**Background**

A mission integrator is preparing one entry capsule for one planetary science team. The team wants measurements from four places on Venus in a single descent. It needs a Venus lander cluster: one large lander that carries three small ones, releases them under the parachute, and then lands itself. All four have folding legs. The team may exchange instruments until late, so electrical tests must remain possible after the landers are closed.

**Goals**

- Carry 18 kg of instruments in the large lander and 2 kg in each small one.
- Work for 100 minutes from entry in the large lander and 110 minutes in the small ones.
- Push each small lander away at 0.8 m/s or more.
- Keep the landing shock under 40 g in every lander.
- Bring the large lander to the ground within 2 degrees of level.
- Stand on slopes of 15 degrees.

**Constraints**

- One flight set a year.
- Stowed, the cluster fits a cylinder 1.8 m across and 2.0 m high, without the parachute cords. It weighs at most 400 kg.
- Surface: carbon dioxide at 92 bar and 460 °C, gravity 8.87 m/s². Entry: 60 g along the axis, while still cold.
- The customer's parachute has two 12 mm cords, which attach at the top, 140 and 208 mm off the axis on the same side. It lowers the large lander at up to 9 m/s. The small landers bring their own means of descent.
- Supply 28 V. No release may fire during ground handling.
- ISO metric screws.

The maker is a space-hardware workshop with machining, casting, sheet and tube work, forming, composites, printing, welding, heat treatment, coating and electronics assembly. It has approved suppliers for forgings, pyrotechnics, batteries, seals and sensors.

**Design reasoning**

**What the descent asks**

Four load cases size the cluster: 60 g at entry, 9.2 MPa from outside at 460 °C, the separation, and the touchdown. I estimate the large lander at 217 kg and a small one at 47 kg. At 9 m/s the large one brings ½ × 217 × 9² = 8.8 kJ to the ground.

**Four landers in one capsule**

1. *The small landers hang round the hull, 120 degrees apart.* A small lander is 984 mm tall with its aerial. One stacked on the 1,772 mm large lander would make 2.76 m, against 2.0 m allowed. Side by side, the stowed circle is 1.62 m.

2. *Six main legs, eight on each small lander.* The main feet spread to a radius of 1,048 mm. With three legs, the line between two feet would pass 524 mm from the axis; with six it passes at 907 mm. Three main legs lie behind small landers and swing only after these have left.

**Walls against 92 bar**

3. *A round hull, 584 mm across, with a 12 mm barrel and a 15 mm lid.* Hoop stress in the barrel is 9.2 × 292 / 12 = 224 MPa. Elastic buckling comes at about 0.92 × 88,000 × (12/286)^2.5 / (423/286) = 20 MPa. An 8 mm wall would buckle near 7 MPa. The small vessels have 6 mm, the canisters 5 mm.

4. *Titanium grade 5, Ti-6Al-4V, for the structure.* It can be rolled, spun hot and welded, and yields at about 520 MPa at 460 °C. Grade 2 is easier to form, but yields at about 140. It would need a barrel of 9.2 × 292 / 140 = 19 mm, and the hull's estimated 94 kg would grow by some 56 kg, past the mass limit. It would also give way in the leg tubes, which reach 160 MPa or so when the hinge pads give, and in the landing eye's bearers, which reach an estimated 233 MPa when the tail snatches taut. The mast cage is folded round 10 mm, five times its thickness, as the harder alloy asks.

   The drum's skin stays in grade 2, or it would fold at about 13 × 520 / 140 = 48 kN and bring the large lander's shock to 52 g. So do the gas probe and the instrument boxes, which have tight bends and bear only some 25 MPa at entry: the instruments are screwed through their boxes to the tower.

5. *A separate vessel for the laser cell.* It lies across the tower on a neck. Its racetrack section bends under pressure, so the wall is 15 mm: 6 × 9,300 / 15² + 9.2 × 80 / 15 = 297 MPa.

6. *Lids on spigots, with metal C-rings.* Outside pressure closes every joint. The hull has 108 M6 screws.

**Keeping cold**

7. *Insulation and melting salt, with no cooler.* Liners are 25 mm in the hull and 20 mm elsewhere, in xenon. The laser cell has a liner but no salt. The lower deck stores 2.1 MJ against 296 W, the upper 1.7 MJ against 174 W, and a small lander 1.0 MJ against 130 W.

**Legs that open once**

8. *A compression spring inside each leg tube pushes a plunger against a fixed cam.* A torsion spring for 7.6 N·m at 1,000 MPa needs 4.3 mm wire. Four coils take 17 mm of the 18.6 mm between the hinge's boss and the pin's head, where the fork must go. A motor would need hot windings for one movement.

| Leg | Weight moment, leg out | Spring torque before friction |
|---|---|---|
| Main, 45° | about 2.6 N·m | 7.6 N·m |
| Small, 30° | about 0.7 N·m | 2.6 N·m |

The plunger then drops behind the cam's step and locks the leg. Pins are 12 mm hardened stainless in bronze bushes. A pyrotechnic puller holds each leg until it is fired.

**Stopping without breaking the hull**

9. *A crush drum under the hull takes the main landing.* If six legs took 11 kN each at 0.71 m, every hinge would put 7.8 kN·m into the pressure wall. The drum's four honeycomb arcs crush at 58,200 mm² × 0.7 MPa = 41 kN and its skin folds at 13 kN. Without help from the gas, that stops the 8.8 kJ, and 0.3 kJ that the weight adds, in about 170 mm. The feet hang 272 mm above the drum's bottom, so they stay out of the way.

10. *The main legs are outriggers.* Their crush pads yield at 180 N·m, or 250 N at a foot. Once the drum has crushed, the feet still hang about 100 mm above level ground. They slow a lander that leans over, but cannot carry its 1.9 kN.

11. *Small legs shorten along their length.* Each foot stands on a ram that crushes a sleeve at 1.55 kN. If the feet slide, the hinge pads give. There is no crush base under the vessels: crushing together with the legs, it would add up to 20 g to their 27, and 47 g would pass the 40 allowed.

**Letting go, and hanging straight**

12. *Four shallow cones seat each small lander.* Straight dowels could bind when the cluster leans; these cones are clear after 6 mm. Three separation bolts hold the lander and an umbilical fills the fourth seat. Two springs of 945 N push either side of the centre of mass with 22 J: √(2 × 22 / 47) = 0.97 m/s.

13. *The large lander is hung anew before landing.* From the given cords it leans about atan(172/787) = 12 degrees. After separation both loops are cut, and a tail spliced to the inner cord takes over at an eye on the axis. Two bearers bring that load to the tower's walls.

14. *Each small lander has its own drogue,* thrown out by a mortar behind the mast.

**Wires and firing**

15. Each lander has its own 28 V battery. A 2 ohm limiter sets the firing current: 28 / (2 + 1 + 0.65) = 7.7 A, where a bridge needs 4 A. Without the safing plug the firing circuit is open. Nothing electric crosses a leg hinge; outside, leads are mineral-insulated. Two covers on the barrel hide test connectors that work with the hull closed.

**Making one set**

- Rolled or hot spun: barrel, heads, vessels, canisters, mast cones, weather caps. The tower vessel's half rounds are rolled hot: their inner radius is 65 / 15 = 4.3 times the wall, and cold the alloy asks five.
- Turned from forged rings: small flanges. Seal faces are ground after welding.
- Milled: carrier ribs, clevises, main hinge lugs, tower caps.
- Laser cut: tower lattices and plates; the curved ones are then rolled.
- Sawn, and notched or mitred where needed: frame tubes, webs, beams.
- Bought: pyrotechnics, honeycomb, seals, feedthroughs, batteries, radios, instruments, screws.

At one set a year no piece justifies a casting or moulding tool. None needs a punch and die either.

**Assembly and service**

1. Weld hull, tower, frames and vessels; grind the seats; proof test.
2. Build the decks, line the vessels, lower the decks in and close the lids.
3. Pump out, dry, leak test and fill each sealed room through its valve.
4. Fit tower, instrument boxes and drum, and each small lander's mast and drogue mortar.
5. Pin on the legs with their plungers jacked back, then release the jack screws.
6. Fit separation bolts, umbilicals and pushers, seat the small landers against them and tighten the nuts.
7. Tie on the cords. Safing plugs go in last.

Most instruments stand on screwed ears. They can be exchanged once the lid or cap and any insulation under it are off, and on the hull's lower deck once the upper deck is out too.

**Check against the brief**

- 92 bar at 460 °C: met on yield, by calculation. The barrel reaches 224 MPa, the laser cell's vessel 297 and the lid an estimated 390 MPa, against 520. How far the lid creeps must still be tested, hot and under pressure.
- Entry at 60 g: met by calculation. The most loaded places reach an estimated 500 MPa. Ti-6Al-4V yields at about 830 MPa cold, where grade 2 would at about 275.
- Envelope: met, 1.62 m by 1.77 m against 1.8 by 2.0.
- Mass: met on paper. The working figure is 320 kg and my sum of the pieces about 360 kg, against 400; to be weighed.
- Instruments: met, with 20.9 kg in the large lander and 2.49 kg in each small one, for 18 and 2 asked.
- Working time: **missed** for the laser cell. Without salt it stores 4.2 kg × 900 J/kgK × 70 K = 265 kJ, which some 60 W of leak and own heat fill in about 74 minutes. It needs salt of its own, at least (60 W × 6,000 s − 265 kJ) / 290 kJ/kg = 0.33 kg; the cell fills its liner, so room for the can has to be worked out. What stands on the decks reaches 118 minutes (2.1 MJ / 296 W) in the large lander and 128 minutes in the small ones; heat loads to be tested. How long the vacuum jackets of radiometer, nephelometer and gamma spectrometers last isn't shown; their suppliers must state it.
- Separation: 0.97 m/s against 0.8 by calculation, without friction and the umbilical's pull; to be tested.
- Shock: large (41 + 13 + 22) kN / (217 × 9.81) = 36 g; small 8 × 1.55 kN / (47 × 9.81) = 27 g on the legs, the same for all three; 40 is allowed. Both are mean loads, without the first peak of honeycomb and drum skin: the honeycomb must be ordered pre-crushed, and the skin's peak worked out. To be tested.
- Small landers' descent: by drogue, landing at an estimated 4.7 m/s. The sleeves stop those 520 J within 50 mm, and can give 112; to be tested.
- Level: 0.3 degrees estimated when hanging still, against 2. The swing under the parachute must be worked out from the customer's data; to be tested.
- Slope: with the centre of mass an estimated 807 mm above the crushed drum's flat, that flat alone holds the large lander to atan(244/807) = 17 degrees; to be tested. The small ones, with the lines between their feet at least 470 mm out and the centre of mass some 370 mm up, hold atan(470/370) = 52 degrees.
- 28 V, one set a year and ISO screws: met.
- Ground handling: met while the safing plugs are out.
- Electrical tests with the landers closed: met, through the connectors under the two covers and through the umbilicals.
- Parachute cords: met, with eyes at 140 and 208 mm; the inner cord needs the spliced tail, to which the customer has yet to agree.

Other weak spots: with all eight legs crushing, a small frame reaches an estimated 470 MPa. Ti-6Al-4V, at 520 MPa, leaves the frame less than a tenth in hand, so a frame must still be loaded hot. Stainless springs relax and bronze bushes creep at 460 °C: the leg springs need a nickel alloy, the bushes a cobalt alloy, and both a hot test. The main hinge pins are overhung: the pad's 17 kN bends them to 17,000 × 9.3 / 170 = 930 MPa, which hardened stainless may not hold at 460 °C. They must be thicker, or held by a second ear.

**Open points**

The model that follows doesn't have these changes yet:

- Salt for the laser cell: holds up the tower vessel.
- Stronger main hinge pins, and new alloys for leg springs and bushes: hold up the legs.
- Pre-crushing in the honeycomb's order: holds up the drum and the small legs.

design.py (build123d, millimetres) builds the pieces and their assembly, and ends with product, the parts list, where each made piece names the folder of its shop programs. Its other words: bodies: what moves as one, the first standing still; joins: how the copies of a body hold; joints: a tree, each at 0 in the pose drawn; stops: copies that meet at the end of a range; followers: pushed along until they touch; springs: their two ends; cables: drawn only; order: each copy with the way it comes from, and how far; show: about six seconds of the product at work; yearly: how many are made in a year; spec: the ratings, loads, sizes and flows of such a product; drives: what moves each axis; balances: it walks, flies, swims or balances. Part 1 of 4:

FILE: design.py
"""Venus lander cluster: one large lander on six legs that carries three small ones on eight legs each."""

from functools import cache
from math import acos, asin, atan2, cos, degrees, dist, hypot, radians, sin, sqrt, tan

from build123d import *


# ---------------------------------------------------------------- sizes
# A small lander hangs upright from its own drogue, and lands at 4.7 m/s with 520 J. Its crush sleeves stop it in 50 mm at 27 g; where its feet slide, at a friction of 0.25, its pads do in 100.
# Every thread is locked with ceramic cement, and cams, plungers, pins and bushes run on a dry film; neither is drawn
# Main hull. A head is (outer radius, depth, radius of its flat pole, knuckle radius).
HULL_R, SEAM_Z, BARREL_TOP = 292, 640, 1063
HULL_T, LID_T = 12, 15  # for 92 bar outside; the shallow lid reaches 390 MPa
LOWER_HEAD, LID_HEAD = (HULL_R, 180, 40, 135), (HULL_R, 125, 55, 80)
FLANGE_R, HULL_FLANGE_T, LID_FLANGE_T, BOLT_R, HULL_BOLTS = 307, 17, 20, 300, 108
SPIGOT_H, HULL_SPIGOT_H, SPIGOT_W, SPIGOT_PLAY = 6, 8, 4, 0.3  # lids are centred on a spigot
SEAL_W, SEAL_H = 4, 2.5  # a rebate that squeezes a plated metal C-ring of 3.2 by 22%
JOINT_Z = BARREL_TOP + HULL_FLANGE_T
LID_Z, LID_BORE = JOINT_Z + LID_FLANGE_T, HULL_R - HULL_T + SPIGOT_W
COVER_ANGLE, COVER_ZS = 213, (751, 944)
PAD, PAD_H, COVER, COVER_H = (80, 112), 8, (66, 98), 8
COVER_SCREWS, PAD_BORE = (50, 82), 34
PORT_D, PORT_RIM, WAY_D = 16, 4, 25  # feedthrough stem and rim, cable ways
VIEW_ANGLE, VIEW_Z, CARRIER_PORT, LEG_PORT = 140, 770, (10, 850), (-3, 940)  # camera port between two small landers, release and leg feedthroughs
FILL_PORT, VALVE_H, VALVE_D, VALVE_CAP, VALVE_BORE = (140, 950), 24, 11, (14, 10), 4  # angle and height on the barrel; each sealed room is pumped out and filled through such a valve
MIRROR, MIRROR_L, MIRROR_RISE, VIEW_LEAN = (4, -20, 20), 65, 26, 25  # thickness and edges; it turns the camera's view down past the drum, so far off plumb
VIEW_D, VIEW_BORE, WINDOW_D, WINDOW_T, SNOUT_D = 25, 18, 21, 6, 12
LID_PORT_R, LID_PORT_ANGLES = 120, (60, 90, 120)
LUG_D, LUG_H, LUG_SLOPE, LUG_M, LUG_THREAD = 18, 23, 28, 8, 15  # welded lugs carry tower, drum and decks
TAB_W, TAB_T, TAB_HOLE, TAB_THREAD = 18, 3, 13, 11  # the drum is screwed on by tabs

# Crush drum
DRUM_R, DRUM_Z, DRUM_EDGE = 300, 33, 56
DRUM_T, DRUM_TOP_T, DRUM_LUGS, DRUM_HOLE_R = 0.8, 2, 8, 150
# The cores crush at 41 kN and the skin folds at 13; the gas, driven out through the top's vents, adds up to 22
DRUM_CORES, DRUM_CORE_W, DRUM_CORE_ARC = 4, 60, 75
DRUM_VENT_R, DRUM_VENT_W, DRUM_SPOKE = 254, 72, 24
DRUM_RIB_RS, DRUM_RIB_T, DRUM_RIB_TOE = (160, 215, 297), 4, 3  # where a rib starts, leaves the head and ends

# Leg hinge: origin on the pin, x outward, y along the pin, the leg hanging toward -z
LEG_D = 32
MAIN_SWING, SMALL_SWING = 45, 30  # the main feet then leave the drum 270 to crush, and the small ones stand 120 below their vessels
LEG_T, PIN_D, PIN_PLAY, PIN_BORE, CROSS_PIN_D, VENT_D = 1.5, 12, 0.04, 8, 4, 3
BUSH_D, BUSH_L, BUSH_PRESS = 14, 5.6, 0.06
GROOVE, GRUB_L, GRUB_Y = (4.15, 0.6), 10, -32  # a sunk set screw in a groove keeps a main leg's pin
PIN_HEAD, PIN_RELIEF = (16, 1.5), (1.3, 0.3)  # its head keeps the leg on; width and depth of the relief under it
PIN_LAND, PIN_PRESS = 7, 0.04  # a small leg's pin is pressed into one ear
TIP_NECK, TIP_SHANK, TIP_BORE = 4, 8, (14, 22)
# A small leg's tip stands on a ram, which slides into the tube and crushes a honeycomb sleeve, flush with the tube: 1.55 kN over 112 mm
RAM_D, RAM_T, RAM_L, RAM_PLAY, CRUSH_SLEEVE_L, RAM_VENT_D = 20, 1, 260, 0.5, 140, 8
RAM_FLANGE, RAM_SPIGOT, RAM_RING_T, RAM_RING_PLAY, RAM_RING_FLAT = 3, 10, 3, 0.4, 2
FLOOR, FORK_W, SLOT_W, SIDE_PLAY = 17, 18, 6.4, 0.3
FORK_R, FORK_RISE, FORK_FRONT, FORK_BACK, HEEL_Z, FORK_FILLET = 17, 2, 13, 10, 4.5, 3.2
# With the leg out, a flat on the back of its eye lies on a crush pad. That yields at 180 N m, under what ram, tube, pin and frame bear,
# and lets the leg give 20 degrees more: 63 J a leg
STOP_X, STOP_ROOT, CRUSH_Z, CRUSH_CORNER = 10.5, 2, 6, 6.2
CROWN_Z, TUBE_Z, SHANK_Z, SHANK_PLAY, FORK_PIN_Z = 24, 30, 64, 0.1, 47  # the fork is pinned in its tube
JACK_X, JACK_L, JACK_THREAD = 10.3, 16, 19  # a set screw, reached down the fork's slot, jacks the plunger back to fit or unlock the leg
EAR_R, EAR_T, PLATE, PLATE_T, PIN_OUT = 17, 8, (60, 64), 6, 40
CAM_T, CAM_R, CAM_E, CAM_LEAD, CAM_HUB, CAM_FOOT, CAM_PLAY, LOCK_PLAY = 6, 12.5, 9.5, 45, 8.5, 5.5, 0.15, 0.3  # eccentric lobe
STEM_D, NOSE_R, NOSE_RELIEF, NOSE_L, STROKE, STEM_SLOT = 12, 1.5, 15, 16, 11, 4.4  # plunger
COLLAR_D, COLLAR_T, GUIDE_D, GUIDE_L, SEAT_H = 26, 4, 15, 8, 10
# 985 N and 295 N when stowed: after friction, twice the legs' weight moment all through the swing
MAIN_SPRING = dict(wire=5, outer=26, active_coils=24, free_length=190, fitted_length=150)
SMALL_SPRING = dict(wire=3.2, outer=25, active_coils=12, free_length=100, fitted_length=60)
PULLER_PIN, PULLER_REACH, PULLER_STROKE, PULLER_Y = 6, 3.7, 5, -6.2  # on a small leg its round pin lies under the fork's heel
PULLER, PROBE, TAIL_L, TAIL_HEX = ((10, 1), 10, 8), ((5, 0.8), 7, 5.5), 12, 5  # (thread, pitch), body, hexagon
PROBE_AT, PROBE_ROOM = (-8.5, 10), 4.2  # x, z: the eye covers the latch probe at the end of the swing; the radius of its rebate
MAIN_LEG_R, MAIN_HINGE_Z, MAIN_LEGS = 335, 985, range(0, 360, 60)
# A main leg is held behind its tube, 285 under the hinge: the puller stands in a block on the barrel, and its pin passes an eye on the leg.
# The eye is drilled with the blade set 8 off the drum, and its play moves the blade by 0.6
LATCH_X, LATCH_Z, LATCH_BLOCK, LATCH_GAP, LATCH_PLAY, LEG_EYE_W, LEG_EYE_T = -30, 700, (22, 18), 0.5, 0.2, 14, 3
BOSS_L = 33
LUG_WEDGE = (-27, -3)  # x and y between which a main lug's foot tapers behind the leg
BLADE, BLADE_T, BLADE_ANGLE, BLADE_OUT = (36, 118), 5, 25, 23  # a blade's toe bites first; it lies flat once the crush pad has given
SMALL_LEG_L, CORNER_GAP = 612, 26

# Small lander: origin at the middle of the frame's wide end, y toward its narrow end
LANDERS, FRAME_CORNER = (300, 180, 60), (378, -186)
WIDE_END, LONG_SIDE, TAPER, LOW_Z, HIGH_Z, HINGE_DROP = 379, 570, 10, 656, 1056, 8
RAIL_D, POST_D, BRACE_D, HALF_BRACE_D = 20, 18, 16, 14
BRACE_DROP, NODE_D = 18, 23  # behind the clevises the braces pass under the pullers; their feet are notched to clear the corner's mitre
TUBE_T, FRAME_T, VENT_AT = 1.5, 4, 60  # walls of braces, and of rails and posts; every closed tube has a vent on its inner side
# Each clevis is welded to its rail and to the corner post: with all eight legs crushing, the frame reaches 470 MPa
PLATE_CORNER, WELD_PAD_W, RAIL_BAND = 12, 8, 10
BACK_PLATE, BACK_PLATE_T = (454, 388), 1.5  # from rail to rail on the side that faces the hull
CONE_NOTCH_W, PUSH_WINDOW = 30, (44, 50)  # its openings
VESSEL_HEAD, VESSEL_LID_HEAD = (133, 92, 15, 65), (133, 60, 15, 35)
VESSEL_Z, VESSEL_TOP, VESSEL_FLANGE_R, VESSEL_FLANGE_T, VESSEL_BOLT_R, VESSEL_BOLTS = 641, 975, 146, 18, 140, 72
VESSEL_T, VESSEL_HEAD_ROOM, VESSEL_THREAD = 6, 6, 6
# Behind the mast, plumb over the centre of mass, a mortar throws out a drogue of 0.9 m a second after the separation. Its riser stays fast to the mortar's mouth,
# 270 above the centre of mass, where its 0.32 m2 of drag right the lander with 0.086 m3 a radian against the spread legs' 0.02
DROGUE_R, DROGUE_ANGLE, MORTAR, MORTAR_STUD, DROGUE_LUG = 88, 96, (64, 80), (12, 1, 12), (28, 16)  # diameter and height; thread, pitch and length
MAST_AT, MAST_D, COLLAR_TOP, CONE_TOP, CONE_D, TIP_D, TIP_H = (20, -47), 142, 1124, 1315, 116, 78, 105
SLIT_W, SLIT_ANGLE, POLE_BOSS = 2, 107, (36, 4)  # the cone's open seam; the pad under the vessel
COLLAR_Z, COLLAR_ROOF, CONE_T, CONE_LAP, CONE_EDGE, CONE_HOLE, MAST_PLAY = 1024, 14, 1.5, 12, 5, 12.5, 0.1
CANISTER_Y, CANISTER_HEAD, CANISTER_Z, CANISTER_TOP, CANISTER_FLANGE_R = 414, (88, 52, 15, 35), 646, 836, 98
CANISTER_FLANGE_T, CANISTER_LID_T = 12, 15
CANISTER_T, CANISTER_BOLT_R, CANISTER_BOLTS, DUCT_ZS, DUCT_T = 5, 93, 24, (755, 815), 2.5
FINS, FIN_PITCH, FIN_ANGLE, FIN, FIN_T = 12, 6.5, 100, (10, 132), 2
CAP_R, CAP_Z, CAP_TOP, CAP_EDGE, CAP_POSTS, CAP_POST_R, CAP_POST_D, CAP_FLOOR_T = 86, 889, 1027, 6, 8, 76, 10, 5
CAP_T, VANE_D, VANE_H = 1.2, 12, 38  # the weather head's sensing stem stands out of the cap's top

# Carrier: x outward from the hull's axis
RIB_Y, RIB_T, RIB_OUT, RIB_ZS = 93, 36, 350, (654, 1058)
RIB_WINDOW_X, RIB_WINDOW_W, RIB_CORNER, CARRIER_WINDOWS = 316, 48, 10, ((790, 110), (948, 104))  # each window's middle and height
PUSH_WINDOWS = ((820, 76), (930, 76))  # between the pushers
RELEASE_X, RELEASE_BORE, RELEASE_WAY, RIB_WAY_X, RIB_WAY_D = 301, 22.5, 8, 292, 12  # floor and size of the bore behind each cup, and its cable way
CUP_THREAD, CUP_PITCH, CUP_RELIEF, CUP_L, CUP_HEAD, CUP_AF = 24, 1.5, 3.15, 12, 8, 32
SEAT_CONE, SEAT_D, SEAT_L, SEAT_DROP = (26, 19, 6), 28, 52, 18  # mouth, tip, depth: 30 degrees, so it lets go
# Three seats are drawn home by bolts that part at the cone's tip, so nothing reaches across once they have fired; the fourth holds the umbilical.
# At 100 g the upper bolt beside the centre of mass takes 20 kN of overhang and 13 of the cone's wedging
BOLT_D, BOLT_NECK, BOLT_COLLAR, BOLT_PLAY, BOLT_OUT = 10, 13, 3.5, 0.5, 23
# The small lander's centre of mass lies in the plane of the second rib. There a beam joins the two cones, and webs tie it to vessel and canister
BEAM, WEB_ROOT = (22, 25), (2, 12)  # depth and width; where the webs leave the beam's back and side
VESSEL_WEB, CANISTER_WEB = (10, 730, 970), (4, 700, 830)  # thickness, from z, to z
# Two pushers bear on the beam, either side of the centre of mass: 945 N each, 22 J in all, 1 m/s
PUSH_Z, PUSH_PITCH, PUSH_X, PUSH_VENT, PUSH_THREAD, PUSH_CAP_HEAD = 875, 230, 287, (296, 6), 30, 4
PUSHER_D, PUSHER_COLLAR, PUSHER_GUIDE, PUSH_STROKE, RELEASE_TRAVEL = 10, 3, (17, 12), 20, 900
PUSH_SPRING = dict(wire=4.5, outer=27, active_coils=8, free_length=78, fitted_length=54)

# Tower
TOWER_R, TOWER_TOP, PANEL_T, PORTAL_X, WALL_X = 225, 1727, 4, 116, 228
FRONT_Y, CROSS_Y, REAR_Y, BRIDGE_H, POST_TOP, POST_FOOT = -190, -60, 150, 140, 1250, 30
LATTICE_Z, LATTICE_BAYS, BAR, THIN_BAR, TIE_W = 1270, 4, 15, 9, 12
FOOT_LOW, FOOT_HIGH = 1191, 1227  # the panels' lower edges clear the lid
DOME_Z, DOME_Y, DOME_FLANGE_T, DOME_BOLTS, NECK_D = 1420, 165, 10, 40, 100
DOME_FLANGE, DOME_BOLT_OVAL, DOME = (98, 128), (88, 118), (78, 108, 55)  # half axes of the upright ovals: across, up, and the dome's depth
DOME_R, DOME_FLAT = 80, 40  # the vessel between the flanges is formed as two half rounds and two flats
DOME_SKIRT = 8  # the dome stands on a straight foot, which a ball mill needn't reach
DOME_T, NECK_T, DOME_FILL_Y, DOME_PORT_L = 15, 5, 42, 20  # the wall is sized for the bending of its flats
DOME_HOLLOW = ((58, 22), (54, 33), (38, 39))  # a cap is hollowed in three steps, each with its radius and its depth above the flange
VIOLET, VIOLET_Z, RED, RED_Z = (154, 125), 1595, (96, 240), 1475  # width and height
CASE_T, CASE_BEND, CASE_PLAY = 1.5, 4, 1
VIOLET_WAY, RED_WAY, CASE_EYE = (70, -55, 10), (70, 90, 10), (0, 0, 40)  # x, y and size of the cable holes and the instruments' openings
PIPE_X, PIPE_D, CAGE_W, CAGE_T, CAGE_ZS, CAGE_BAYS, SHELF_T = -163, 30, 72, 2, (1240, 1605), 6, 3
CAGE_HOLE_D, CAGE_HOLE_PITCH = 36, 60
AERIAL_D, AERIAL_H, PROBE_X, PROBE_D, PROBE_ZS, PROBE_BEND = 64, 100, -228, 10, (1445, 1718), 25
AERIAL_STUD, MAST_BOSS, AERIAL_SOCKET_Z = 16, (22, 14), 10
RISER_XS, RISER_LEAN, RISER_L, RISER_D = (140, 208), 20, 330, 12
EYE_Z, EYE_R, EYE_T, EYE_FOOT = 20, 16, 8, 8  # the eyes lie abreast of the hull's axis
CUTTER, CUTTER_SCREWS = (80, 24, 12), ((28, -4), (52, -4))  # a cutter beside each eye frees its loop
# Both risers hang from the parachute's swivel, and their eyes take its opening. From above its loop, the inner one runs on as a tail to the landing eye on the hull's axis.
# Once the small landers have left, both loops are cut: the large lander then hangs plumb from the tail, and meets the ground level
LANDING_EYE_Z, RISER_SPLICE = 29, 12  # the eye above the tower's top, and the tail's start above the riser's knot
BEARER_T, BEARER_DROP, BEARER_RISE, BEARER_PLAY = 12, 5, 14, 0.2  # two bearers bring its load to the upper nodes of both bridge trusses

# Inside the vessels
STUD_L, STUD_RELIEF, STUD_NECK, TOMMY_D, TOMMY_DROP = 14, 2.15, 6.3, 4, 28
STRUT_D, STRUT_L, DECK_T, MAIN_DECK_R, SMALL_DECK_R = 16, 185, 6, 248, 103
MAIN_STRUTS, SMALL_STRUTS = range(0, 360, 60), (30, 150, 270)
# Through its fill valve each vessel is pumped out, dried, leak tested and filled with xenon, in which the liners pass 0.015 W/mK; it is cooled to 0 C before the entry.
# Up to 70 C a small lander stores 1.0 MJ against 130 W. In the large one each deck has its own salt: 2.1 MJ against 296 W below, and 1.7 MJ against 174 W above.
# That lasts the descent, and 90 and 60 minutes on the ground.
MAIN_LINER_T, SMALL_LINER_T, MAIN_ROOF_R, LINER_PLAY = 25, 20, 272, 0.2
# The liners bear 0.15 MPa. The sleeves are cemented to their shells, the large floor and roof lie on trays, and the small ones have a foil beneath: under 0.08 at 60 g.
TRAY_T, FLOOR_TRAY_R, TRAY_WAY_D, SCREW_WAY_D, FOIL_R, FOIL_T = 2, 265, 32, 18, 100, 0.3
FLOOR_POSTS, FLOOR_POST_D, FLOOR_POST_THREAD = range(30, 360, 60), 10, 10
SINK_D, SINK_H, TALL_SINK_H, SINK_WALL, SINK_ROOF, SINK_LID_T, SINK_BOLT_R, SUNK_D = 128, 70, 130, 3, 14, 3, 45, 9.2
ULLAGE_D, GROMMET_BORE, GROMMET_LIP = 40, 21, 2
MAIN_SINKS = [(100 * cos(radians(a)), 100 * sin(radians(a))) for a in (30, 150, 270)]
UPPER_SINKS = [(-70, 75), (70, 75)]  # under the spectrometer
BOARD, BOARD_T, BOARD_HOLES, STANDOFF_H = (110, 84), 1.6, (100, 74), 30
# Bought boxes: length, width, height; each stands on two ears
UNITS = {"Main battery": (220, 130, 120), "Camera": (50, 70, 80), "Inertial unit": (80, 80, 70), "Spectrometer": (260, 130, 150),
         "Radio": (56, 50, 22), "Limiter": (28, 22, 14), "Small battery": (90, 50, 100), "Seismometer": (30, 26, 40), "Gamma spectrometer": (90, 80, 120),
         "Weather head": (70, 60, CAP_TOP - CAP_T - CAP_Z - CAP_FLOOR_T)}
UNIT_EAR, UNIT_EAR_T, SOCKET_H, SIDE_SOCKETS = 12, 3, 6, {"Radio": 14, "Gamma spectrometer": 30, "Weather head": 20}
# The board's sockets: firing outputs, battery, safing loop, limiter, radio, four instruments, latch probes, two links to other boards
OUTPUTS = 9
SOCKETS = {**{f"fire {k + 1}": (10 * k - 40, -34.5) for k in range(OUTPUTS)}, "battery": (-48, 24), "safing": (-48, 4), "limiter": (-48, -14), "radio": (-33, 36), "data 1": (-17, 36), "data 2": (-1, 36),
           "data 3": (15, 36), "data 4": (31, 36), "probes": (49, 15), "link 1": (49, -6), "link 2": (49, -23)}
CAMERA_R = 190
LOWER_DECK = [("Main battery", (0, -60, 0)), ("Camera", (CAMERA_R * cos(radians(VIEW_ANGLE)), CAMERA_R * sin(radians(VIEW_ANGLE)), VIEW_ANGLE - 90)), ("Inertial unit", (0, 70, 0))]
UPPER_DECK = [("Spectrometer", (0, 75, 0)), ("Radio", (0, -190, 0)), ("Limiter", (-150, -80, 90)), ("Limiter", (0, -80, 90))]
SMALL_DECK = [("Small battery", (0, 62, 0)), ("Radio", (0, -12, 0)), ("Seismometer", (-80, -10, 90)), ("Limiter", (42, -72, 30))]
MAIN_BOARDS, SMALL_BOARD = [(-75, -80), (75, -80)], (0, -12)
DECK_WAYS, ROOF_WAYS, SMALL_DECK_WAY = [(-190, -110), (190, -110)], [(45, 175), (-45, 175)], (80, -20)

# ISO metric: pitch, clearance hole, ISO 4762 head diameter, key size, counterbore
METRIC = {3: (0.5, 3.4, 5.5, 2.5, 6), 4: (0.7, 4.5, 7, 3, 7.5), 5: (0.8, 5.5, 8.5, 4, 9.5), 6: (1, 6.6, 10, 5, 11), 8: (1.25, 9, 13, 6, 14)}
UP = (Align.CENTER, Align.CENTER, Align.MIN)
DOWN = (Align.CENTER, Align.CENTER, Align.MAX)


# ---------------------------------------------------------------- worked out from the sizes
def polar(r, angle):
    return r * cos(radians(angle)), r * sin(radians(angle))


def crown(head):
    """Radius of the arc between a head's flat pole and its knuckle."""
    r, depth, flat, knuckle = head
    return ((r - knuckle - flat) ** 2 + depth**2 - knuckle**2) / (2 * (depth - knuckle))


def head_point(head, inset, slope):
    """(r, z) where a head's face, inset from the outside, has that slope; z rises from the pole."""
    r, depth, flat, knuckle = head
    centre, radius = ((flat, crown(head)), crown(head)) if slope <= head_blend(head) else ((r - knuckle, depth), knuckle)
    return centre[0] + (radius - inset) * sin(radians(slope)), centre[1] - (radius - inset) * cos(radians(slope))


def head_blend(head):
    r, _, flat, knuckle = head
    return degrees(asin((r - knuckle - flat) / (crown(head) - knuckle)))


def crown_slope(head, r):
    return degrees(asin((r - head[2]) / crown(head)))


def head_port(head, r):
    """A place on the outside of a lid's crown, r from its axis, z along the normal; the lid's rim lies at z = 0."""
    slope = crown_slope(head, r)
    return Pos(r, 0, head[1] - head_point(head, 0, slope)[1]) * Rot(0, slope, 0)


def inner_lug(head, wall, d=LUG_D):
    """(r, z) of a lug inside a head: its flat foot bridges the hollow."""
    return head_point(head, wall + (d / 2 / cos(radians(LUG_SLOPE))) ** 2 / (2 * (crown(head) - wall)), LUG_SLOPE)


def liner_r(head, wall, thickness):
    """Radius of an insulating disc that lies in a head's knuckle with its top at the seam."""
    return head[0] - head[3] + sqrt((head[3] - wall) ** 2 - thickness**2)


POLE_Z, CROWN_TOP = SEAM_Z - LOWER_HEAD[1], LID_Z + LID_HEAD[1]
POST_R, POST_Z = head_point(LID_HEAD, 0, LUG_SLOPE)[0], CROWN_TOP - head_point(LID_HEAD, 0, LUG_SLOPE)[1]
DRUM_LUG_R, DRUM_LUG_Z = head_point(LOWER_HEAD, 0, LUG_SLOPE)[0], POLE_Z + head_point(LOWER_HEAD, 0, LUG_SLOPE)[1]
DRUM_H = DRUM_LUG_Z - LUG_H - DRUM_Z
MAIN_STRUT_R, MAIN_STRUT_Z = inner_lug(LOWER_HEAD, HULL_T)[0], POLE_Z + inner_lug(LOWER_HEAD, HULL_T)[1] + LUG_H
SMALL_STRUT_R, SMALL_STRUT_Z = inner_lug(VESSEL_HEAD, VESSEL_T)[0], VESSEL_Z + inner_lug(VESSEL_HEAD, VESSEL_T)[1] + LUG_H
LOWER_DECK_Z = MAIN_STRUT_Z + STRUT_L + DECK_T
UPPER_DECK_Z, SMALL_DECK_Z = LOWER_DECK_Z + STRUT_L + DECK_T, SMALL_STRUT_Z + STRUT_L + DECK_T
FLOOR_TRAY_Z, ROOF_TRAY_Z = SEAM_Z - MAIN_LINER_T - TRAY_T, UPPER_DECK_Z + STRUT_L
FLOOR_POST_R, FLOOR_POST_Z = inner_lug(LOWER_HEAD, HULL_T, FLOOR_POST_D)[0], POLE_Z + inner_lug(LOWER_HEAD, HULL_T, FLOOR_POST_D)[1]
FLOOR_POST_H, MAIN_LINER_TOP = FLOOR_TRAY_Z - FLOOR_POST_Z, ROOF_TRAY_Z + TRAY_T
SMALL_LINER_TOP = COLLAR_Z - SMALL_LINER_T  # the collar bears on the liner's roof
NARROW_END = WIDE_END - 2 * LONG_SIDE * sin(radians(TAPER))
FRAME_L = LONG_SIDE * cos(radians(TAPER))
CORNERS = [(-WIDE_END / 2, 0), (WIDE_END / 2, 0), (NARROW_END / 2, FRAME_L), (-NARROW_END / 2, FRAME_L)]
SIDE_ANGLES, SIDE_LS = (0, 90 + TAPER, 180, 270 - TAPER), (WIDE_END, LONG_SIDE, NARROW_END, LONG_SIDE)
VESSEL_Y = WIDE_END / 2 * tan(radians(45 - TAPER / 2))  # as far from the wide end as from both sides
VESSEL_JOINT, CANISTER_JOINT = VESSEL_TOP + VESSEL_FLANGE_T, CANISTER_TOP + CANISTER_FLANGE_T
VESSEL_LID_Z, VESSEL_SEAM = VESSEL_JOINT + VESSEL_FLANGE_T, VESSEL_Z + VESSEL_HEAD[1]
DUCT_L = CANISTER_Y - VESSEL_Y - VESSEL_HEAD[0] - CANISTER_HEAD[0] + VESSEL_T + CANISTER_T - 1
BRACE_RISE = HIGH_Z - LOW_Z - BRACE_DROP
BRACE_L, BRACE_ANGLE = hypot(LONG_SIDE, BRACE_RISE), degrees(atan2(BRACE_RISE, LONG_SIDE))
CONE_ANGLE = degrees(atan2((MAST_D - CONE_D) / 2, CONE_TOP - COLLAR_TOP))
SEAT_ZS, RIB_IN = (LOW_Z + SEAT_DROP, HIGH_Z - SEAT_DROP), sqrt(HULL_R**2 - (RIB_Y + RIB_T / 2) ** 2)
MOUTH_X, SEAT_TAP = RIB_OUT + CUP_HEAD, CUP_L + 2
KEEL = Pos(*FRAME_CORNER) * Rot(0, 0, TAPER) * Pos(WIDE_END / 2, 0)  # the small lander on its carrier
BEAM_X, PUSH_ZS = FRAME_CORNER[0] + RAIL_D / 2, (PUSH_Z - PUSH_PITCH / 2, PUSH_Z + PUSH_PITCH / 2)
PUSH_BORE, PUSH_OUT = PUSH_THREAD - CUP_PITCH, PUSH_X + PUSH_SPRING["fitted_length"] + PUSHER_COLLAR + PUSH_STROKE + CUP_L
BACK = PIN_OUT - RAIL_D / 2  # from the hinge pin to the back of a clevis
WELD_PAD_H = (RAIL_D - POST_D) / 2  # from there to the corner post
SEAT_THREAD, HALF_GAP, PULLER_Z = BACK - FLOOR + 2, FORK_W / 2 + SIDE_PLAY, -HEEL_Z - PULLER_PIN / 2
LUG_SIDE = HALF_GAP + BACK - FLOOR  # a main leg's probe is screwed into this side of its lug, outside the hull
LATCH_H, LATCH_BACK, EYE_X = BACK - FLOOR, HULL_R - MAIN_LEG_R - LATCH_X, LATCH_X + LATCH_PLAY / 2  # the spring draws the eye against the pin
TIP_Z = LEG_D / 2 - SMALL_LEG_L
RAM_Z, RAM_GUIDE_Z = TIP_Z + TIP_NECK, TIP_Z + CRUSH_SLEEVE_L + RAM_FLANGE
RAM_RING_ZS = (RAM_GUIDE_Z + RAM_SPIGOT, RAM_Z + RAM_L - 2 * RAM_RING_T)
CRUSH_X, GRUB_Z = PLATE_T - BACK, (PIN_D - PIN_PLAY) / 2 - GROOVE[1] + GRUB_L
DROGUE_SLOPE, DROGUE_Z = crown_slope(VESSEL_LID_HEAD, DROGUE_R), VESSEL_LID_Z + head_port(VESSEL_LID_HEAD, DROGUE_R).position.Z
CAM_CENTRE = polar(CAM_E, -90 - CAM_LEAD)
NOSE_X = NOSE_R - STEM_D / 2
NOSE_Z = CAM_CENTRE[1] - sqrt((CAM_R + NOSE_R) ** 2 - (NOSE_X - CAM_CENTRE[0]) ** 2)
SPRING_Z = -SHANK_Z - STROKE - COLLAR_T
BLADE_Z = -MAIN_HINGE_Z + BLADE_T * sin(radians(BLADE_ANGLE)) + (BLADE_OUT + BLADE_T * cos(radians(BLADE_ANGLE))) / tan(radians(BLADE_ANGLE))
CURVE_FROM = degrees(acos((PORTAL_X + PANEL_T) / (TOWER_R - PANEL_T)))
CURVE_TO = degrees(asin(-CROSS_Y / (TOWER_R - PANEL_T)))
CURVE_W = radians(CURVE_FROM - CURVE_TO) * (TOWER_R - PANEL_T / 2)
BAY_Y, BRIDGE_Z = CROSS_Y + PANEL_T, TOWER_TOP - BRIDGE_H
BAY_L, BEARER_X = REAR_Y - BAY_Y, PORTAL_X / 2
CASE_L = BAY_L - CASE_PLAY
CAGE_OUT = PIPE_X - CAGE_W / 2
CAGE_L = -PORTAL_X - PANEL_T - CAGE_OUT
TOWER_POSTS = [(side * sqrt(POST_R**2 - y**2), y) for y in (FRONT_Y - LUG_D / 2, BAY_Y + LUG_D / 2, REAR_Y + PANEL_T + LUG_D / 2) for side in (-1, 1)]
VIOLET_SCREWS = [(-PORTAL_X / 2, TOWER_TOP - 17), (PORTAL_X / 2, TOWER_TOP - 17), (0, BRIDGE_Z + 22)]
RED_SCREWS = [(WALL_X - 30, RED_Z + RED[1] - 14), (PORTAL_X + 19, RED_Z + 132), (WALL_X - 30, RED_Z + 18)]


# ---------------------------------------------------------------- sketches and cutters
def outline(points, plane=Plane.XY):
    with BuildSketch(plane) as sketch:
        with BuildLine():
            Polyline(*points, close=True)
        make_face()
    return sketch.sketch


def half(points):
    """Half section of a turned piece, as (r, z)."""
    return outline(points, Plane.XZ)


def head_section(head, wall, skirt=0, lid=False):
    """Half section of a formed head with a straight skirt. A bowl's pole, or a lid's rim, lies at z = 0."""
    blend, ends = head_blend(head), []
    at = lambda r, z: (r, head[1] - z) if lid else (r, z)
    with BuildSketch(Plane.XZ) as sketch:
        with BuildLine():
            for inset in (0, wall):
                arc = [at(*head_point(head, inset, slope)) for slope in (0, blend / 2, blend, 45 + blend / 2, 90)]
                Line(at(0, inset), arc[0])
                ThreePointArc(*arc[:3])
                ThreePointArc(*arc[2:])
                ends.append(at(head[0] - inset, head[1] + skirt))
                if skirt:
                    Line(arc[-1], ends[-1])
            Line(*ends)
            Line(at(0, 0), at(0, wall))
        make_face()
    return sketch.sketch


def cup_section(r, height, edge, wall, lean=0, hole=0):
    """Half section of a spun cup that stands on its flat bottom; r is the radius at the rim."""
    out, flat = (cos(radians(lean)), -sin(radians(lean))), r - height * tan(radians(lean)) - edge * tan(radians(45 - lean / 2))
    ends = [(r, height), (r - wall * out[0], height - wall * out[1])]
    with BuildSketch(Plane.XZ) as sketch:
        with BuildLine():
            for inset, end in zip((0, wall), ends):
                arc = [(flat + (edge - inset) * sin(radians(a)), edge - (edge - inset) * cos(radians(a))) for a in (0, 45, 90 - lean)]
                Line((hole / 2, inset), arc[0])
                ThreePointArc(*arc)
                Line(arc[-1], end)
            Line(*ends)
            Line((hole / 2, 0), (hole / 2, wall))
        make_face()
    return sketch.sketch


def ring(outer, inner, plane=Plane.XY):
    with BuildSketch(plane) as sketch:
        Circle(outer / 2)
        Circle(inner / 2, mode=Mode.SUBTRACT)
    return sketch.sketch


@cache
def tapped(d, depth, pitch=None):
    """Room of a blind tapped hole below z = 0: the thread, and three pitches more of its core."""
    pitch = pitch or METRIC[d][0]
    core, end = (d - pitch) / 2, depth + 3 * pitch
    with BuildPart() as cutter:
        revolve(half([(0, 1), (d / 2, 1), (d / 2, -depth), (core, -depth), (core, -end), (0, -end - core * tan(radians(31)))]))
    return cutter.part


def radial(angle, r, z):
    """A place on an upright shell, z pointing outward and y upward."""
    return Rot(0, 0, angle) * Plane((r, 0, z), x_dir=(0, 1, 0), z_dir=(1, 0, 0)).location


def along_x(x, y, z):
    return Plane((x, y, z), x_dir=(0, 1, 0), z_dir=(1, 0, 0)).location


def from_back(back, y, z):
    """A place in the back of a lug or clevis, z pointing out of it."""
    return Plane((-back, y, z), z_dir=(-1, 0, 0)).location


def from_side(x, z):
    """A place in the side of a main lug, z pointing out of it."""
    return Plane((x, -LUG_SIDE, z), z_dir=(0, -1, 0)).location


def circle_of(r, count, start=0):
    return [polar(r, start + 360 * k / count) for k in range(count)]


def window(corners, bar):
    """The opening left by bars of that width along a triangle's sides."""
    sides = [dist(corners[k - 2], corners[k - 1]) for k in range(3)]
    centre = [sum(s * p[i] for s, p in zip(sides, corners)) / sum(sides) for i in (0, 1)]
    (ax, ay), (bx, by), (cx, cy) = corners
    keep = 1 - bar / 2 * sum(sides) / abs((bx - ax) * (cy - ay) - (cx - ax) * (by - ay))
    return [tuple(c + (v - c) * keep for c, v in zip(centre, p)) for p in corners]


def zigzag(first, second, start, end, bays, bar, upright=True):
    """Windows of a Warren truss between two edges; its first diagonal leaves the first edge at start."""
    inward, along = bar / 2 * (1 if second > first else -1), bar / 2 * (1 if end > start else -1)
    edges, start, end = (first + inward, second - inward), start + along, end - along
    nodes = [(edges[1], start), *[(edges[k % 2], start + (end - start) * k / bays) for k in range(bays + 1)], (edges[(bays + 1) % 2], end)]
    return [window([p if upright else p[::-1] for p in nodes[k : k + 3]], bar) for k in range(bays + 1)]


# ---------------------------------------------------------------- main hull
HULL_SCREWS = circle_of(BOLT_R, HULL_BOLTS)
MAIN_HINGES = [Rot(0, 0, a) * Pos(MAIN_LEG_R, 0, MAIN_HINGE_Z) for a in MAIN_LEGS]
BARREL_PORTS = [(COVER_ANGLE, z) for z in COVER_ZS] + [(a + CARRIER_PORT[0], CARRIER_PORT[1]) for a in LANDERS] + [(a + LEG_PORT[0], LEG_PORT[1]) for a in MAIN_LEGS]
BARREL_HOLES = [(radial(a, HULL_R, z - SEAM_Z), PORT_D) for a, z in BARREL_PORTS + [FILL_PORT]] + [(radial(VIEW_ANGLE, HULL_R, VIEW_Z - SEAM_Z), VIEW_D)]
LID_PORTS = [Rot(0, 0, a) * head_port(LID_HEAD, LID_PORT_R) for a in LID_PORT_ANGLES]


def make_barrel():
    with BuildPart() as barrel:
        extrude(ring(2 * HULL_R, 2 * (HULL_R - HULL_T)), BARREL_TOP - SEAM_Z)
        for at, d in BARREL_HOLES:
            with Locations(at):
                Hole(d / 2, HULL_T + 2)
    return barrel.part


def make_lower_head():
    with BuildPart() as head:
        revolve(head_section(LOWER_HEAD, HULL_T))
    return head.part


def make_lid_dome():
    with BuildPart() as dome:
        revolve(head_section(LID_HEAD, LID_T, lid=True))
        with Locations(*LID_PORTS):
            Hole(PORT_D / 2, LID_T + 2)
    return dome.part


MIRROR_RUN = Rot(0, 0, VIEW_ANGLE) * Pos(HULL_R, 0, VIEW_Z + MIRROR_RISE) * Rot(0, 45 - VIEW_LEAN / 2, 0) * Rot(-90, 0, 0), MIRROR_L, 45 - VIEW_LEAN / 2


def make_mirror():
    """Bevelled to the barrel, and polished on its underside"""
    return web(MIRROR, MIRROR_RUN)


def make_hull_flange():
    bore, spigot, top = HULL_R - HULL_T, LID_BORE - SPIGOT_PLAY, HULL_FLANGE_T + HULL_SPIGOT_H
    with BuildPart() as flange:
        revolve(half([(bore, 0), (FLANGE_R, 0), (FLANGE_R, HULL_FLANGE_T), (spigot, HULL_FLANGE_T), (spigot, top - 1), (spigot - 1, top), (bore, top)]))
        with Locations(*HULL_SCREWS):
            Hole(3, top)
    return flange.part


def make_lid_flange():
    with BuildPart() as flange:
        extrude(ring(2 * FLANGE_R, 2 * LID_BORE), LID_FLANGE_T)
        Hole(LID_BORE + SEAL_W, SEAL_H)
        with Locations(*[(x, y, LID_FLANGE_T) for x, y in HULL_SCREWS]):
            CounterBoreHole(METRIC[6][1] / 2, METRIC[6][4] / 2, 6, LID_FLANGE_T)
    return flange.part


def make_shell_lug():
    with BuildPart() as lug:
        with Locations((0, 0, LUG_H)):
            Cylinder(LUG_D / 2, LUG_H + LUG_D, align=DOWN)
            add(tapped(LUG_M, LUG_THREAD), mode=Mode.SUBTRACT)
        split(bisect_by=Plane.XY.rotated((0, LUG_SLOPE, 0)))
    return lug.part


DRUM_LUG_THREAD = radial(0, LUG_D / 2, LUG_H - TAB_HOLE)


def make_drum_lug():
    """Its foot bears on the drum's top, its outer face takes a tab"""
    with BuildPart() as lug:
        with Locations((0, 0, LUG_H)):
            Box(LUG_D, LUG_D, LUG_H + LUG_D, align=DOWN)
        split(bisect_by=Plane.XY.rotated((0, LUG_SLOPE, 0)))
        with Locations(DRUM_LUG_THREAD):
            add(tapped(6, TAB_THREAD), mode=Mode.SUBTRACT)
    return lug.part


def make_tab():
    with BuildPart() as tab:
        with BuildSketch():
            Rectangle(TAB_W, TAB_HOLE, align=(Align.CENTER, Align.MIN))
            with Locations((0, TAB_HOLE)):
                Circle(TAB_W / 2)
                Circle(METRIC[6][1] / 2, mode=Mode.SUBTRACT)
        extrude(amount=TAB_T)
    return tab.part


def make_cover_pad():
    with BuildPart() as pad:
        with BuildSketch(Plane.XY.offset(PAD_H)):
            RectangleRounded(*PAD, 10)
            Circle(PAD_BORE / 2, mode=Mode.SUBTRACT)
        extrude(amount=-2 * PAD_H)
        with Locations((0, 0, -HULL_R)):
            Cylinder(HULL_R, 2 * PAD[1], rotation=(90, 0, 0), mode=Mode.SUBTRACT)
        with GridLocations(*COVER_SCREWS, 2, 2):
            Hole(2, 2 * PAD_H)
    return pad.part


def make_cover():
    with BuildPart() as cover:
        with BuildSketch():
            RectangleRounded(*COVER, 6)
        extrude(amount=COVER_H)
        chamfer(cover.faces().sort_by(Axis.Z)[-1].edges(), 1.5)
        Cylinder(PAD_BORE / 2, 3, align=UP, mode=Mode.SUBTRACT)  # clears the test connector
        with Locations((0, 0, COVER_H)), GridLocations(*COVER_SCREWS, 2, 2):
            CounterBoreHole(METRIC[4][1] / 2, METRIC[4][4] / 2, 4, COVER_H)
    return cover.part


def make_drum_skin():
    with BuildPart() as skin:
        revolve(cup_section(DRUM_R, DRUM_H, DRUM_EDGE, DRUM_T))
    return skin.part


def make_drum_top():
    """A vent between each two ribs, 920 cm2 in all, lets the gas out as the drum is crushed"""
    pitch, end = 360 / DRUM_LUGS, degrees((DRUM_SPOKE + DRUM_VENT_W) / 2 / DRUM_VENT_R)
    with BuildLine() as vent_line:
        CenterArc((0, 0), DRUM_VENT_R, end, pitch - 2 * end)
    with BuildPart() as top:
        with BuildSketch():
            Circle(DRUM_R - DRUM_T)
            Circle(DRUM_HOLE_R, mode=Mode.SUBTRACT)
            with PolarLocations(0, DRUM_LUGS):
                SlotArc(vent_line.edge(), DRUM_VENT_W, mode=Mode.SUBTRACT)
        extrude(amount=DRUM_TOP_T)
    return top.part

def make_drum_rib():
    """Welded under the lower head, level with the lugs' feet, it backs the drum's rim while the skin folds"""
    (inner, shoulder, outer), foot = DRUM_RIB_RS, DRUM_Z + DRUM_H - POLE_Z
    seam = [head_point(LOWER_HEAD, 0, crown_slope(LOWER_HEAD, r)) for r in (inner, (inner + shoulder) / 2, shoulder)]
    with BuildPart() as plate:
        with BuildSketch():
            with BuildLine():
                ThreePointArc(*seam)
                Polyline(seam[-1], (outer, foot + DRUM_RIB_TOE), (outer, foot), (inner, foot), seam[0])
            make_face()
        extrude(amount=DRUM_RIB_T)
    return plate.part


def make_drum_core():
    """An arc of vented honeycomb under two lugs and a rib; the gaps between the arcs let the gas out of the middle"""
    inner, outer, height = DRUM_LUG_R - DRUM_CORE_W / 2, DRUM_LUG_R + DRUM_CORE_W / 2, DRUM_H - DRUM_TOP_T - DRUM_T
    with BuildPart() as core:
        revolve(half([(inner, 0), (outer, 0), (outer, height), (inner, height)]), revolution_arc=DRUM_CORE_ARC)
    return core.part


# ---------------------------------------------------------------- legs
def fork_outline(swing, heeled):
    """A cheek: a round eye on a neck. Its flat meets the crush pad, and a small leg's heel rests on the release pin; flat and heel"""
    back, reach, stop = FORK_BACK if heeled else FORK_FRONT, FLOOR - SIDE_PLAY, Rot(0, 0, -swing) * Pos(-STOP_X, STOP_ROOT)
    neck_z = FORK_RISE - sqrt(FORK_R**2 - FORK_FRONT**2)
    with BuildSketch(Plane.XZ) as sketch:
        with Locations((0, FORK_RISE)):
            Circle(FORK_R)
        with Locations(stop):
            Rectangle(FORK_R, 4 * FORK_R, align=(Align.MAX, Align.CENTER), mode=Mode.SUBTRACT)
        if heeled:
            add(outline([(-reach, 0), (-reach, -HEEL_Z), (0, -HEEL_Z), tuple(stop.position)[:2]]))
            with Locations((-back, -HEEL_Z)):
                Rectangle(FORK_R, FORK_R, align=Align.MAX, mode=Mode.SUBTRACT)
        with Locations((-back, -CROWN_Z)):
            Rectangle(back + FORK_FRONT, CROWN_Z, align=Align.MIN)
        with Locations((0, -TUBE_Z)):
            Rectangle(2 * LEG_D, TUBE_Z - CROWN_Z, align=(Align.CENTER, Align.MIN))
        for corner in ((-back, -HEEL_Z if heeled else neck_z), (FORK_FRONT, neck_z), (-back, -CROWN_Z), (FORK_FRONT, -CROWN_Z)):
            fillet(sketch.vertices().sort_by_distance(corner)[0], FORK_FILLET)
    return sketch.sketch


STEM_BORE_L, JACK_HOLE = SHANK_Z - CROWN_Z + SLOT_W / 2 + 0.5, Pos(JACK_X, 0, -SHANK_Z) * Rot(180, 0, 0)


def leg_fork(swing, heeled):
    shank, turned = LEG_D / 2 - LEG_T - SHANK_PLAY, FORK_FILLET + 1 - CROWN_Z
    with BuildPart() as fork:
        extrude(fork_outline(swing, heeled), FORK_W / 2, both=True)
        revolve(half([(LEG_D / 2, -SHANK_Z), (2 * LEG_D, -SHANK_Z), (2 * LEG_D, turned), (LEG_D / 2, turned)]), mode=Mode.SUBTRACT)
        revolve(half([(0, -CROWN_Z), (LEG_D / 2, -CROWN_Z), (LEG_D / 2, -TUBE_Z), (shank, -TUBE_Z), (shank, 1 - SHANK_Z), (shank - 1, -SHANK_Z), (0, -SHANK_Z)]))
        with BuildSketch(Plane.YZ):
            SlotCenterPoint((0, FORK_R), (0, SLOT_W / 2 - CROWN_Z), SLOT_W)
        extrude(amount=LEG_D, both=True, mode=Mode.SUBTRACT)
        with Locations((0, 0, -SHANK_Z)):
            Hole(STEM_D / 2, STEM_BORE_L)
        with Locations(Plane.XZ):
            Hole(BUSH_D / 2, FORK_W)
        with Locations(Plane.XZ.shift_origin((0, 0, -FORK_PIN_Z))):
            Hole(CROSS_PIN_D / 2, LEG_D)
        with Locations(JACK_HOLE):
            CounterBoreHole((4 - METRIC[4][0]) / 2, 2, JACK_THREAD, STEM_BORE_L)  # drilled through for the key, tapped part way
    return fork.part


def make_fork():
    return leg_fork(SMALL_SWING, True)


def make_main_fork():
    return leg_fork(MAIN_SWING, False)


def make_bush():
    """Pressed into a cheek, and trapped between cam and ear, boss or pin head."""
    r, end = (BUSH_D + BUSH_PRESS) / 2, BUSH_L / 2
    with BuildPart() as bush:
        revolve(half([(PIN_D / 2, -end), (r - 0.3, -end), (r, 0.5 - end), (r, end), (PIN_D / 2, end)]))
    return bush.part


def cam_step(swing):
    """Where the lobe ends: the plunger's flank drops past it as the eye's flat lands."""
    cx, cz = polar(CAM_E, -90 - CAM_LEAD - swing)
    x = -STEM_D / 2 - LOCK_PLAY
    at = lambda z: (x * cos(radians(swing)) - z * sin(radians(swing)), x * sin(radians(swing)) + z * cos(radians(swing)))
    return at(cz - sqrt(CAM_R**2 - (x - cx) ** 2)), at(-sqrt(CAM_HUB**2 - x**2))


def leg_cam(swing):
    """Drives the leg out and locks it; its foot bears on the clevis floor."""
    tip, root = cam_step(swing)
    foot, shoulder = FLOOR - CAM_PLAY, (-sqrt(CAM_HUB**2 - CAM_FOOT**2), CAM_FOOT)
    heel = (-foot, CAM_CENTRE[1] - sqrt(CAM_R**2 - (foot + CAM_CENTRE[0]) ** 2))
    with BuildPart() as cam:
        with BuildSketch() as sketch:
            with BuildLine():
                ThreePointArc(heel, (CAM_CENTRE[0], CAM_CENTRE[1] - CAM_R), tip)
                Line(tip, root)
                ThreePointArc(root, (CAM_HUB, 0), shoulder)
                Polyline(shoulder, (-foot, CAM_FOOT), heel)
            make_face()
            fillet(sketch.vertices().sort_by_distance(shoulder)[0], CAM_HUB / 2)
            fillet(sketch.vertices().sort_by_distance(root)[0], 1.6)
            Circle(PIN_D / 2, mode=Mode.SUBTRACT)
        extrude(amount=CAM_T / 2, both=True)
    return cam.part


def make_cam():
    return leg_cam(SMALL_SWING)


def make_main_cam():
    return leg_cam(MAIN_SWING)


def make_plunger():
    """Its rounded trailing corner rides on the cam. The fork's cross pin passes through its slot"""
    stem, top = STEM_D / 2 - 0.025, NOSE_Z + NOSE_R
    peak = NOSE_Z + NOSE_R * tan(radians(45 + NOSE_RELIEF / 2))
    with BuildPart() as plunger:
        revolve(half([(0, top + 1), (stem, top + 1), (stem, SPRING_Z + COLLAR_T), (COLLAR_D / 2, SPRING_Z + COLLAR_T), (COLLAR_D / 2, SPRING_Z), (GUIDE_D / 2, SPRING_Z),
                      (GUIDE_D / 2, SPRING_Z - GUIDE_L + 1), (GUIDE_D / 2 - 1, SPRING_Z - GUIDE_L), (0, SPRING_Z - GUIDE_L)]))
        with BuildSketch(Plane.XZ) as nose:
            with BuildLine():
                Polyline((-STEM_D / 2, peak), (STEM_D, peak - 1.5 * STEM_D * tan(radians(NOSE_RELIEF))), (STEM_D, top + 5), (-STEM_D, top + 5), (-STEM_D, top - 5), (-STEM_D / 2, top - 5), close=True)
            make_face()
            fillet(nose.vertices().sort_by_distance((-STEM_D / 2, peak))[0], NOSE_R)
        extrude(amount=STEM_D, both=True, mode=Mode.SUBTRACT)
        with Locations(*[(0, side * (CAM_T + STEM_D) / 2, top - NOSE_L) for side in (-1, 1)]):
            Box(2 * STEM_D, STEM_D, 2 * NOSE_L, align=UP, mode=Mode.SUBTRACT)
        with BuildSketch(Plane.XZ):
            SlotCenterPoint((0, -FORK_PIN_Z - STROKE / 2), (0, 0.5 - FORK_PIN_Z), STEM_SLOT)
        extrude(amount=STEM_D, both=True, mode=Mode.SUBTRACT)
    return plunger.part


def make_spring_seat():
    """Dropped in from the top, it lies on a cross pin at any angle."""
    r = LEG_D / 2 - LEG_T - 0.15
    with BuildPart() as seat:
        revolve(half([(0, GUIDE_L), (GUIDE_D / 2 - 1, GUIDE_L), (GUIDE_D / 2, GUIDE_L - 1), (GUIDE_D / 2, 0), (r - 0.5, 0), (r, -0.5), (r, 1 - SEAT_H), (r - 1, -SEAT_H), (0, -SEAT_H)]))
    return seat.part


def coil(spring):
    with BuildPart() as tube:
        extrude(ring(spring["outer"], spring["outer"] - 2 * spring["wire"]), spring["fitted_length"])
    return tube.part


def make_main_spring():
    return coil(MAIN_SPRING)


def make_small_spring():
    return coil(SMALL_SPRING)


def make_push_spring():
    return coil(PUSH_SPRING)


def seat_pin_z(spring):
    return SPRING_Z - spring["fitted_length"] - SEAT_H - CROSS_PIN_D / 2


def leg_tube_holes(spring, vent_d):
    """For the cross pins of fork and seat, and a vent: (place, diameter, depth)"""
    pins = [(radial(90, LEG_D / 2, z), CROSS_PIN_D, LEG_D + 2) for z in (-FORK_PIN_Z, seat_pin_z(spring))]
    return *pins, (radial(180, LEG_D / 2, seat_pin_z(spring) - 2 * SEAT_H), vent_d, vent_d)


def leg_tube(end, spring, vent_d, slant=None):
    with BuildPart() as tube:
        extrude(ring(LEG_D, LEG_D - 2 * LEG_T, Plane.XY.offset(-TUBE_Z)), end + TUBE_Z - (2 * LEG_D if slant else 0))
        if slant:
            split(bisect_by=Plane((0, 0, end), z_dir=(cos(radians(slant)), 0, sin(radians(slant)))))
        for at, d, depth in leg_tube_holes(spring, vent_d):
            with Locations(at):
                Hole(d / 2, depth)
    return tube.part


def make_main_leg():
    return leg_tube(BLADE_Z, MAIN_SPRING, VENT_D, BLADE_ANGLE)


def make_small_leg():
    return leg_tube(RAM_GUIDE_Z, SMALL_SPRING, RAM_VENT_D)


def make_blade():
    with BuildPart() as blade:
        with BuildSketch():
            RectangleRounded(BLADE[1], BLADE[0], 2, align=(Align.MAX, Align.CENTER))
        extrude(amount=BLADE_T)
    return blade.part


def make_leg_eye():
    """Welded to the back of a main leg"""
    with BuildPart() as eye:
        with BuildSketch():
            with Locations((EYE_X / 2, 0)):
                SlotCenterToCenter(-EYE_X, LEG_EYE_W)
            Circle(LEG_D / 2, mode=Mode.SUBTRACT)
            with Locations((EYE_X, 0)):
                Circle((PULLER_PIN + LATCH_PLAY) / 2, mode=Mode.SUBTRACT)
        extrude(amount=LEG_EYE_T)
    return eye.part


def make_latch_block():
    """Welded to the barrel behind a main leg; the puller is screwed in from above"""
    with BuildPart() as block:
        with Locations((LATCH_BACK, 0)):
            Box(*LATCH_BLOCK, LATCH_H, align=(Align.MIN, Align.CENTER, Align.MIN))
        Hole(PULLER[0][0] / 2, LATCH_H)
    return block.part


def make_leg_tip():
    """The ram butts on its neck, and their seam is dressed flush"""
    neck, shank, top = RAM_D / 2, RAM_D / 2 - RAM_T - 0.05, TIP_NECK + TIP_SHANK
    bore, floor = TIP_BORE[0] / 2, top - TIP_BORE[1]
    with BuildPart() as tip:
        with BuildSketch(Plane.XZ):
            with BuildLine():
                RadiusArc((0, -LEG_D / 2), (LEG_D / 2, 0), -LEG_D / 2)
                Polyline((LEG_D / 2, 0), (neck, 0), (neck, TIP_NECK), (shank, TIP_NECK), (shank, top - 1), (shank - 1, top), (bore, top), (bore, floor), (0, floor), (0, -LEG_D / 2))
            make_face()
        revolve()
    return tip.part


def make_ram():
    with BuildPart() as ram:
        extrude(ring(RAM_D, RAM_D - 2 * RAM_T), RAM_L)
    return ram.part


def make_ram_guide():
    """Closes the tube's end, guides the ram and backs the crush sleeve"""
    spigot, bore = LEG_D / 2 - LEG_T - 0.05, (RAM_D + RAM_PLAY) / 2
    with BuildPart() as guide:
        revolve(half([(bore, -RAM_FLANGE), (LEG_D / 2, -RAM_FLANGE), (LEG_D / 2, 0), (spigot, 0), (spigot, RAM_SPIGOT - 1), (spigot - 1, RAM_SPIGOT), (bore, RAM_SPIGOT)]))
    return guide.part


def make_ram_ring():
    """The lower ring keeps the ram in, the upper one runs in the tube; their flats pass the gas"""
    r = (LEG_D - RAM_RING_PLAY) / 2 - LEG_T
    with BuildPart() as land:
        with BuildSketch():
            Circle(r)
            RegularPolygon(r - RAM_RING_FLAT, 3, major_radius=False, mode=Mode.INTERSECT)
            Circle(RAM_D / 2 + 0.05, mode=Mode.SUBTRACT)
        extrude(amount=RAM_RING_T)
    return land.part


def make_crush_sleeve():
    with BuildPart() as honeycomb:
        extrude(ring(LEG_D, RAM_D + RAM_PLAY), CRUSH_SLEEVE_L)
    return honeycomb.part


def crush_seat(width, y=-HALF_GAP):
    """Where a crush pad lies, in a pocket of the floor above the cam's foot"""
    with BuildSketch(Plane.YZ.offset(CRUSH_X)) as sketch:
        with Locations((y, CRUSH_Z)):
            RectangleRounded(width, 2 * EAR_R, CRUSH_CORNER, align=Align.MIN)
    return sketch.sketch


def make_clevis():
    """The rail lies between pads on its back, which reach to the corner post; pads"""
    gap = 2 * HALF_GAP
    with BuildPart() as clevis:
        with BuildSketch(Plane.YZ.offset(-BACK)):
            RectangleRounded(*PLATE, PLATE_CORNER)
        extrude(amount=PLATE_T)
        with BuildSketch(Plane.YZ.offset(-BACK)):
            with GridLocations(PLATE[0] - WELD_PAD_W, 0, 2, 1):
                Rectangle(WELD_PAD_W, PLATE[1] - 2 * PLATE_CORNER)
            with Locations((0, HINGE_DROP)):
                Rectangle(PLATE[0], RAIL_BAND, mode=Mode.SUBTRACT)
        extrude(amount=-WELD_PAD_H)
        with BuildSketch(Plane.XZ):
            Circle(EAR_R)
            Rectangle(BACK - PLATE_T, 2 * EAR_R, align=(Align.MAX, Align.CENTER))
            Circle(PIN_D / 2, mode=Mode.SUBTRACT)
        extrude(amount=gap / 2 + EAR_T, both=True)
        with Locations((-FLOOR, 0, 0)):
            Box(3 * EAR_R, gap, 3 * EAR_R, align=(Align.MIN, Align.CENTER, Align.CENTER), mode=Mode.SUBTRACT)
        extrude(crush_seat(gap), BACK - FLOOR, mode=Mode.SUBTRACT)
        thread, pitch = PULLER[0]
        with Locations(from_back(BACK, PULLER_Y, PULLER_Z)):
            add(tapped(thread, SEAT_THREAD, pitch), mode=Mode.SUBTRACT)
    return clevis.part


def make_main_lug():
    """The boss carries the pin, on which the leg is overhung. A foot behind the leg backs cam and crush pad; foot and probe's rebate"""
    back = HULL_R - MAIN_LEG_R
    foot = [(back, -LUG_SIDE), (0, -LUG_SIDE), (0, -HALF_GAP), (-FLOOR, -HALF_GAP), (-FLOOR, HALF_GAP), (LUG_WEDGE[0], HALF_GAP), (back, LUG_WEDGE[1])]
    with BuildPart() as lug:
        extrude(outline(foot), EAR_R, both=True)
        with Locations(Plane.XZ.offset(HALF_GAP)):
            Cylinder(EAR_R, BOSS_L, align=UP)
            Hole(PIN_D / 2, BOSS_L + 1)
        extrude(crush_seat(4 * HALF_GAP), BACK - FLOOR, mode=Mode.SUBTRACT)
        with BuildSketch(Plane.XZ.offset(LUG_SIDE)):
            with Locations((PROBE_AT[0] + PROBE_ROOM, PROBE_AT[1] - PROBE_ROOM)):
                RectangleRounded(2 * EAR_R, 2 * EAR_R, PROBE_ROOM, align=(Align.MAX, Align.MIN))
        extrude(amount=BOSS_L, mode=Mode.SUBTRACT)
        thread, pitch = PROBE[0]
        with Locations(from_side(*PROBE_AT)):
            add(tapped(thread, SEAT_THREAD, pitch), mode=Mode.SUBTRACT)
        with Locations((0, GRUB_Y, EAR_R)):
            Hole(2, EAR_R)
    return lug.part


def make_crush_pad():
    with BuildPart() as pad:
        extrude(crush_seat(FORK_W, -FORK_W / 2), -CRUSH_X - STOP_X)
        split(bisect_by=Plane.XY.offset(EAR_R), keep=Keep.BOTTOM)
    return pad.part


def make_small_pin():
    """It goes in from the frame's corner, and its land is pressed into the nearer ear."""
    r, land, end = (PIN_D - PIN_PLAY) / 2, (PIN_D + PIN_PRESS) / 2, HALF_GAP + EAR_T
    with BuildPart() as pin:
        revolve(half([(PIN_BORE / 2, -end), (r - 0.5, -end), (r, 1 - end), (r, end - PIN_LAND - 0.5), (land, end - PIN_LAND), (land, end), (PIN_BORE / 2, end)]))
    return pin.part


def make_main_pin():
    r, low, head, top = (PIN_D - PIN_PLAY) / 2, -HALF_GAP - BOSS_L, PIN_HEAD[0] / 2, HALF_GAP + PIN_HEAD[1]
    groove = lambda start, width, depth: [(r, start), (r - depth, start), (r - depth, start + width), (r, start + width)]
    with BuildPart() as pin:
        revolve(half([(0, low), (r - 0.5, low), (r, low + 1), *groove(GRUB_Y - GROOVE[0] / 2, *GROOVE), *groove(HALF_GAP - PIN_RELIEF[0], *PIN_RELIEF)[:3],
                      (head, HALF_GAP), (head, top - 0.5), (head - 0.5, top), (0, top)]))
    return pin.part


# ---------------------------------------------------------------- carriers
def rib_side(y, z, x=RIB_WAY_X):
    """A place on that face of a rib which looks toward the other, z pointing out of it."""
    inward = -1 if y > 0 else 1
    return Plane((x, y + inward * RIB_T / 2, z), z_dir=(0, inward, 0)).location
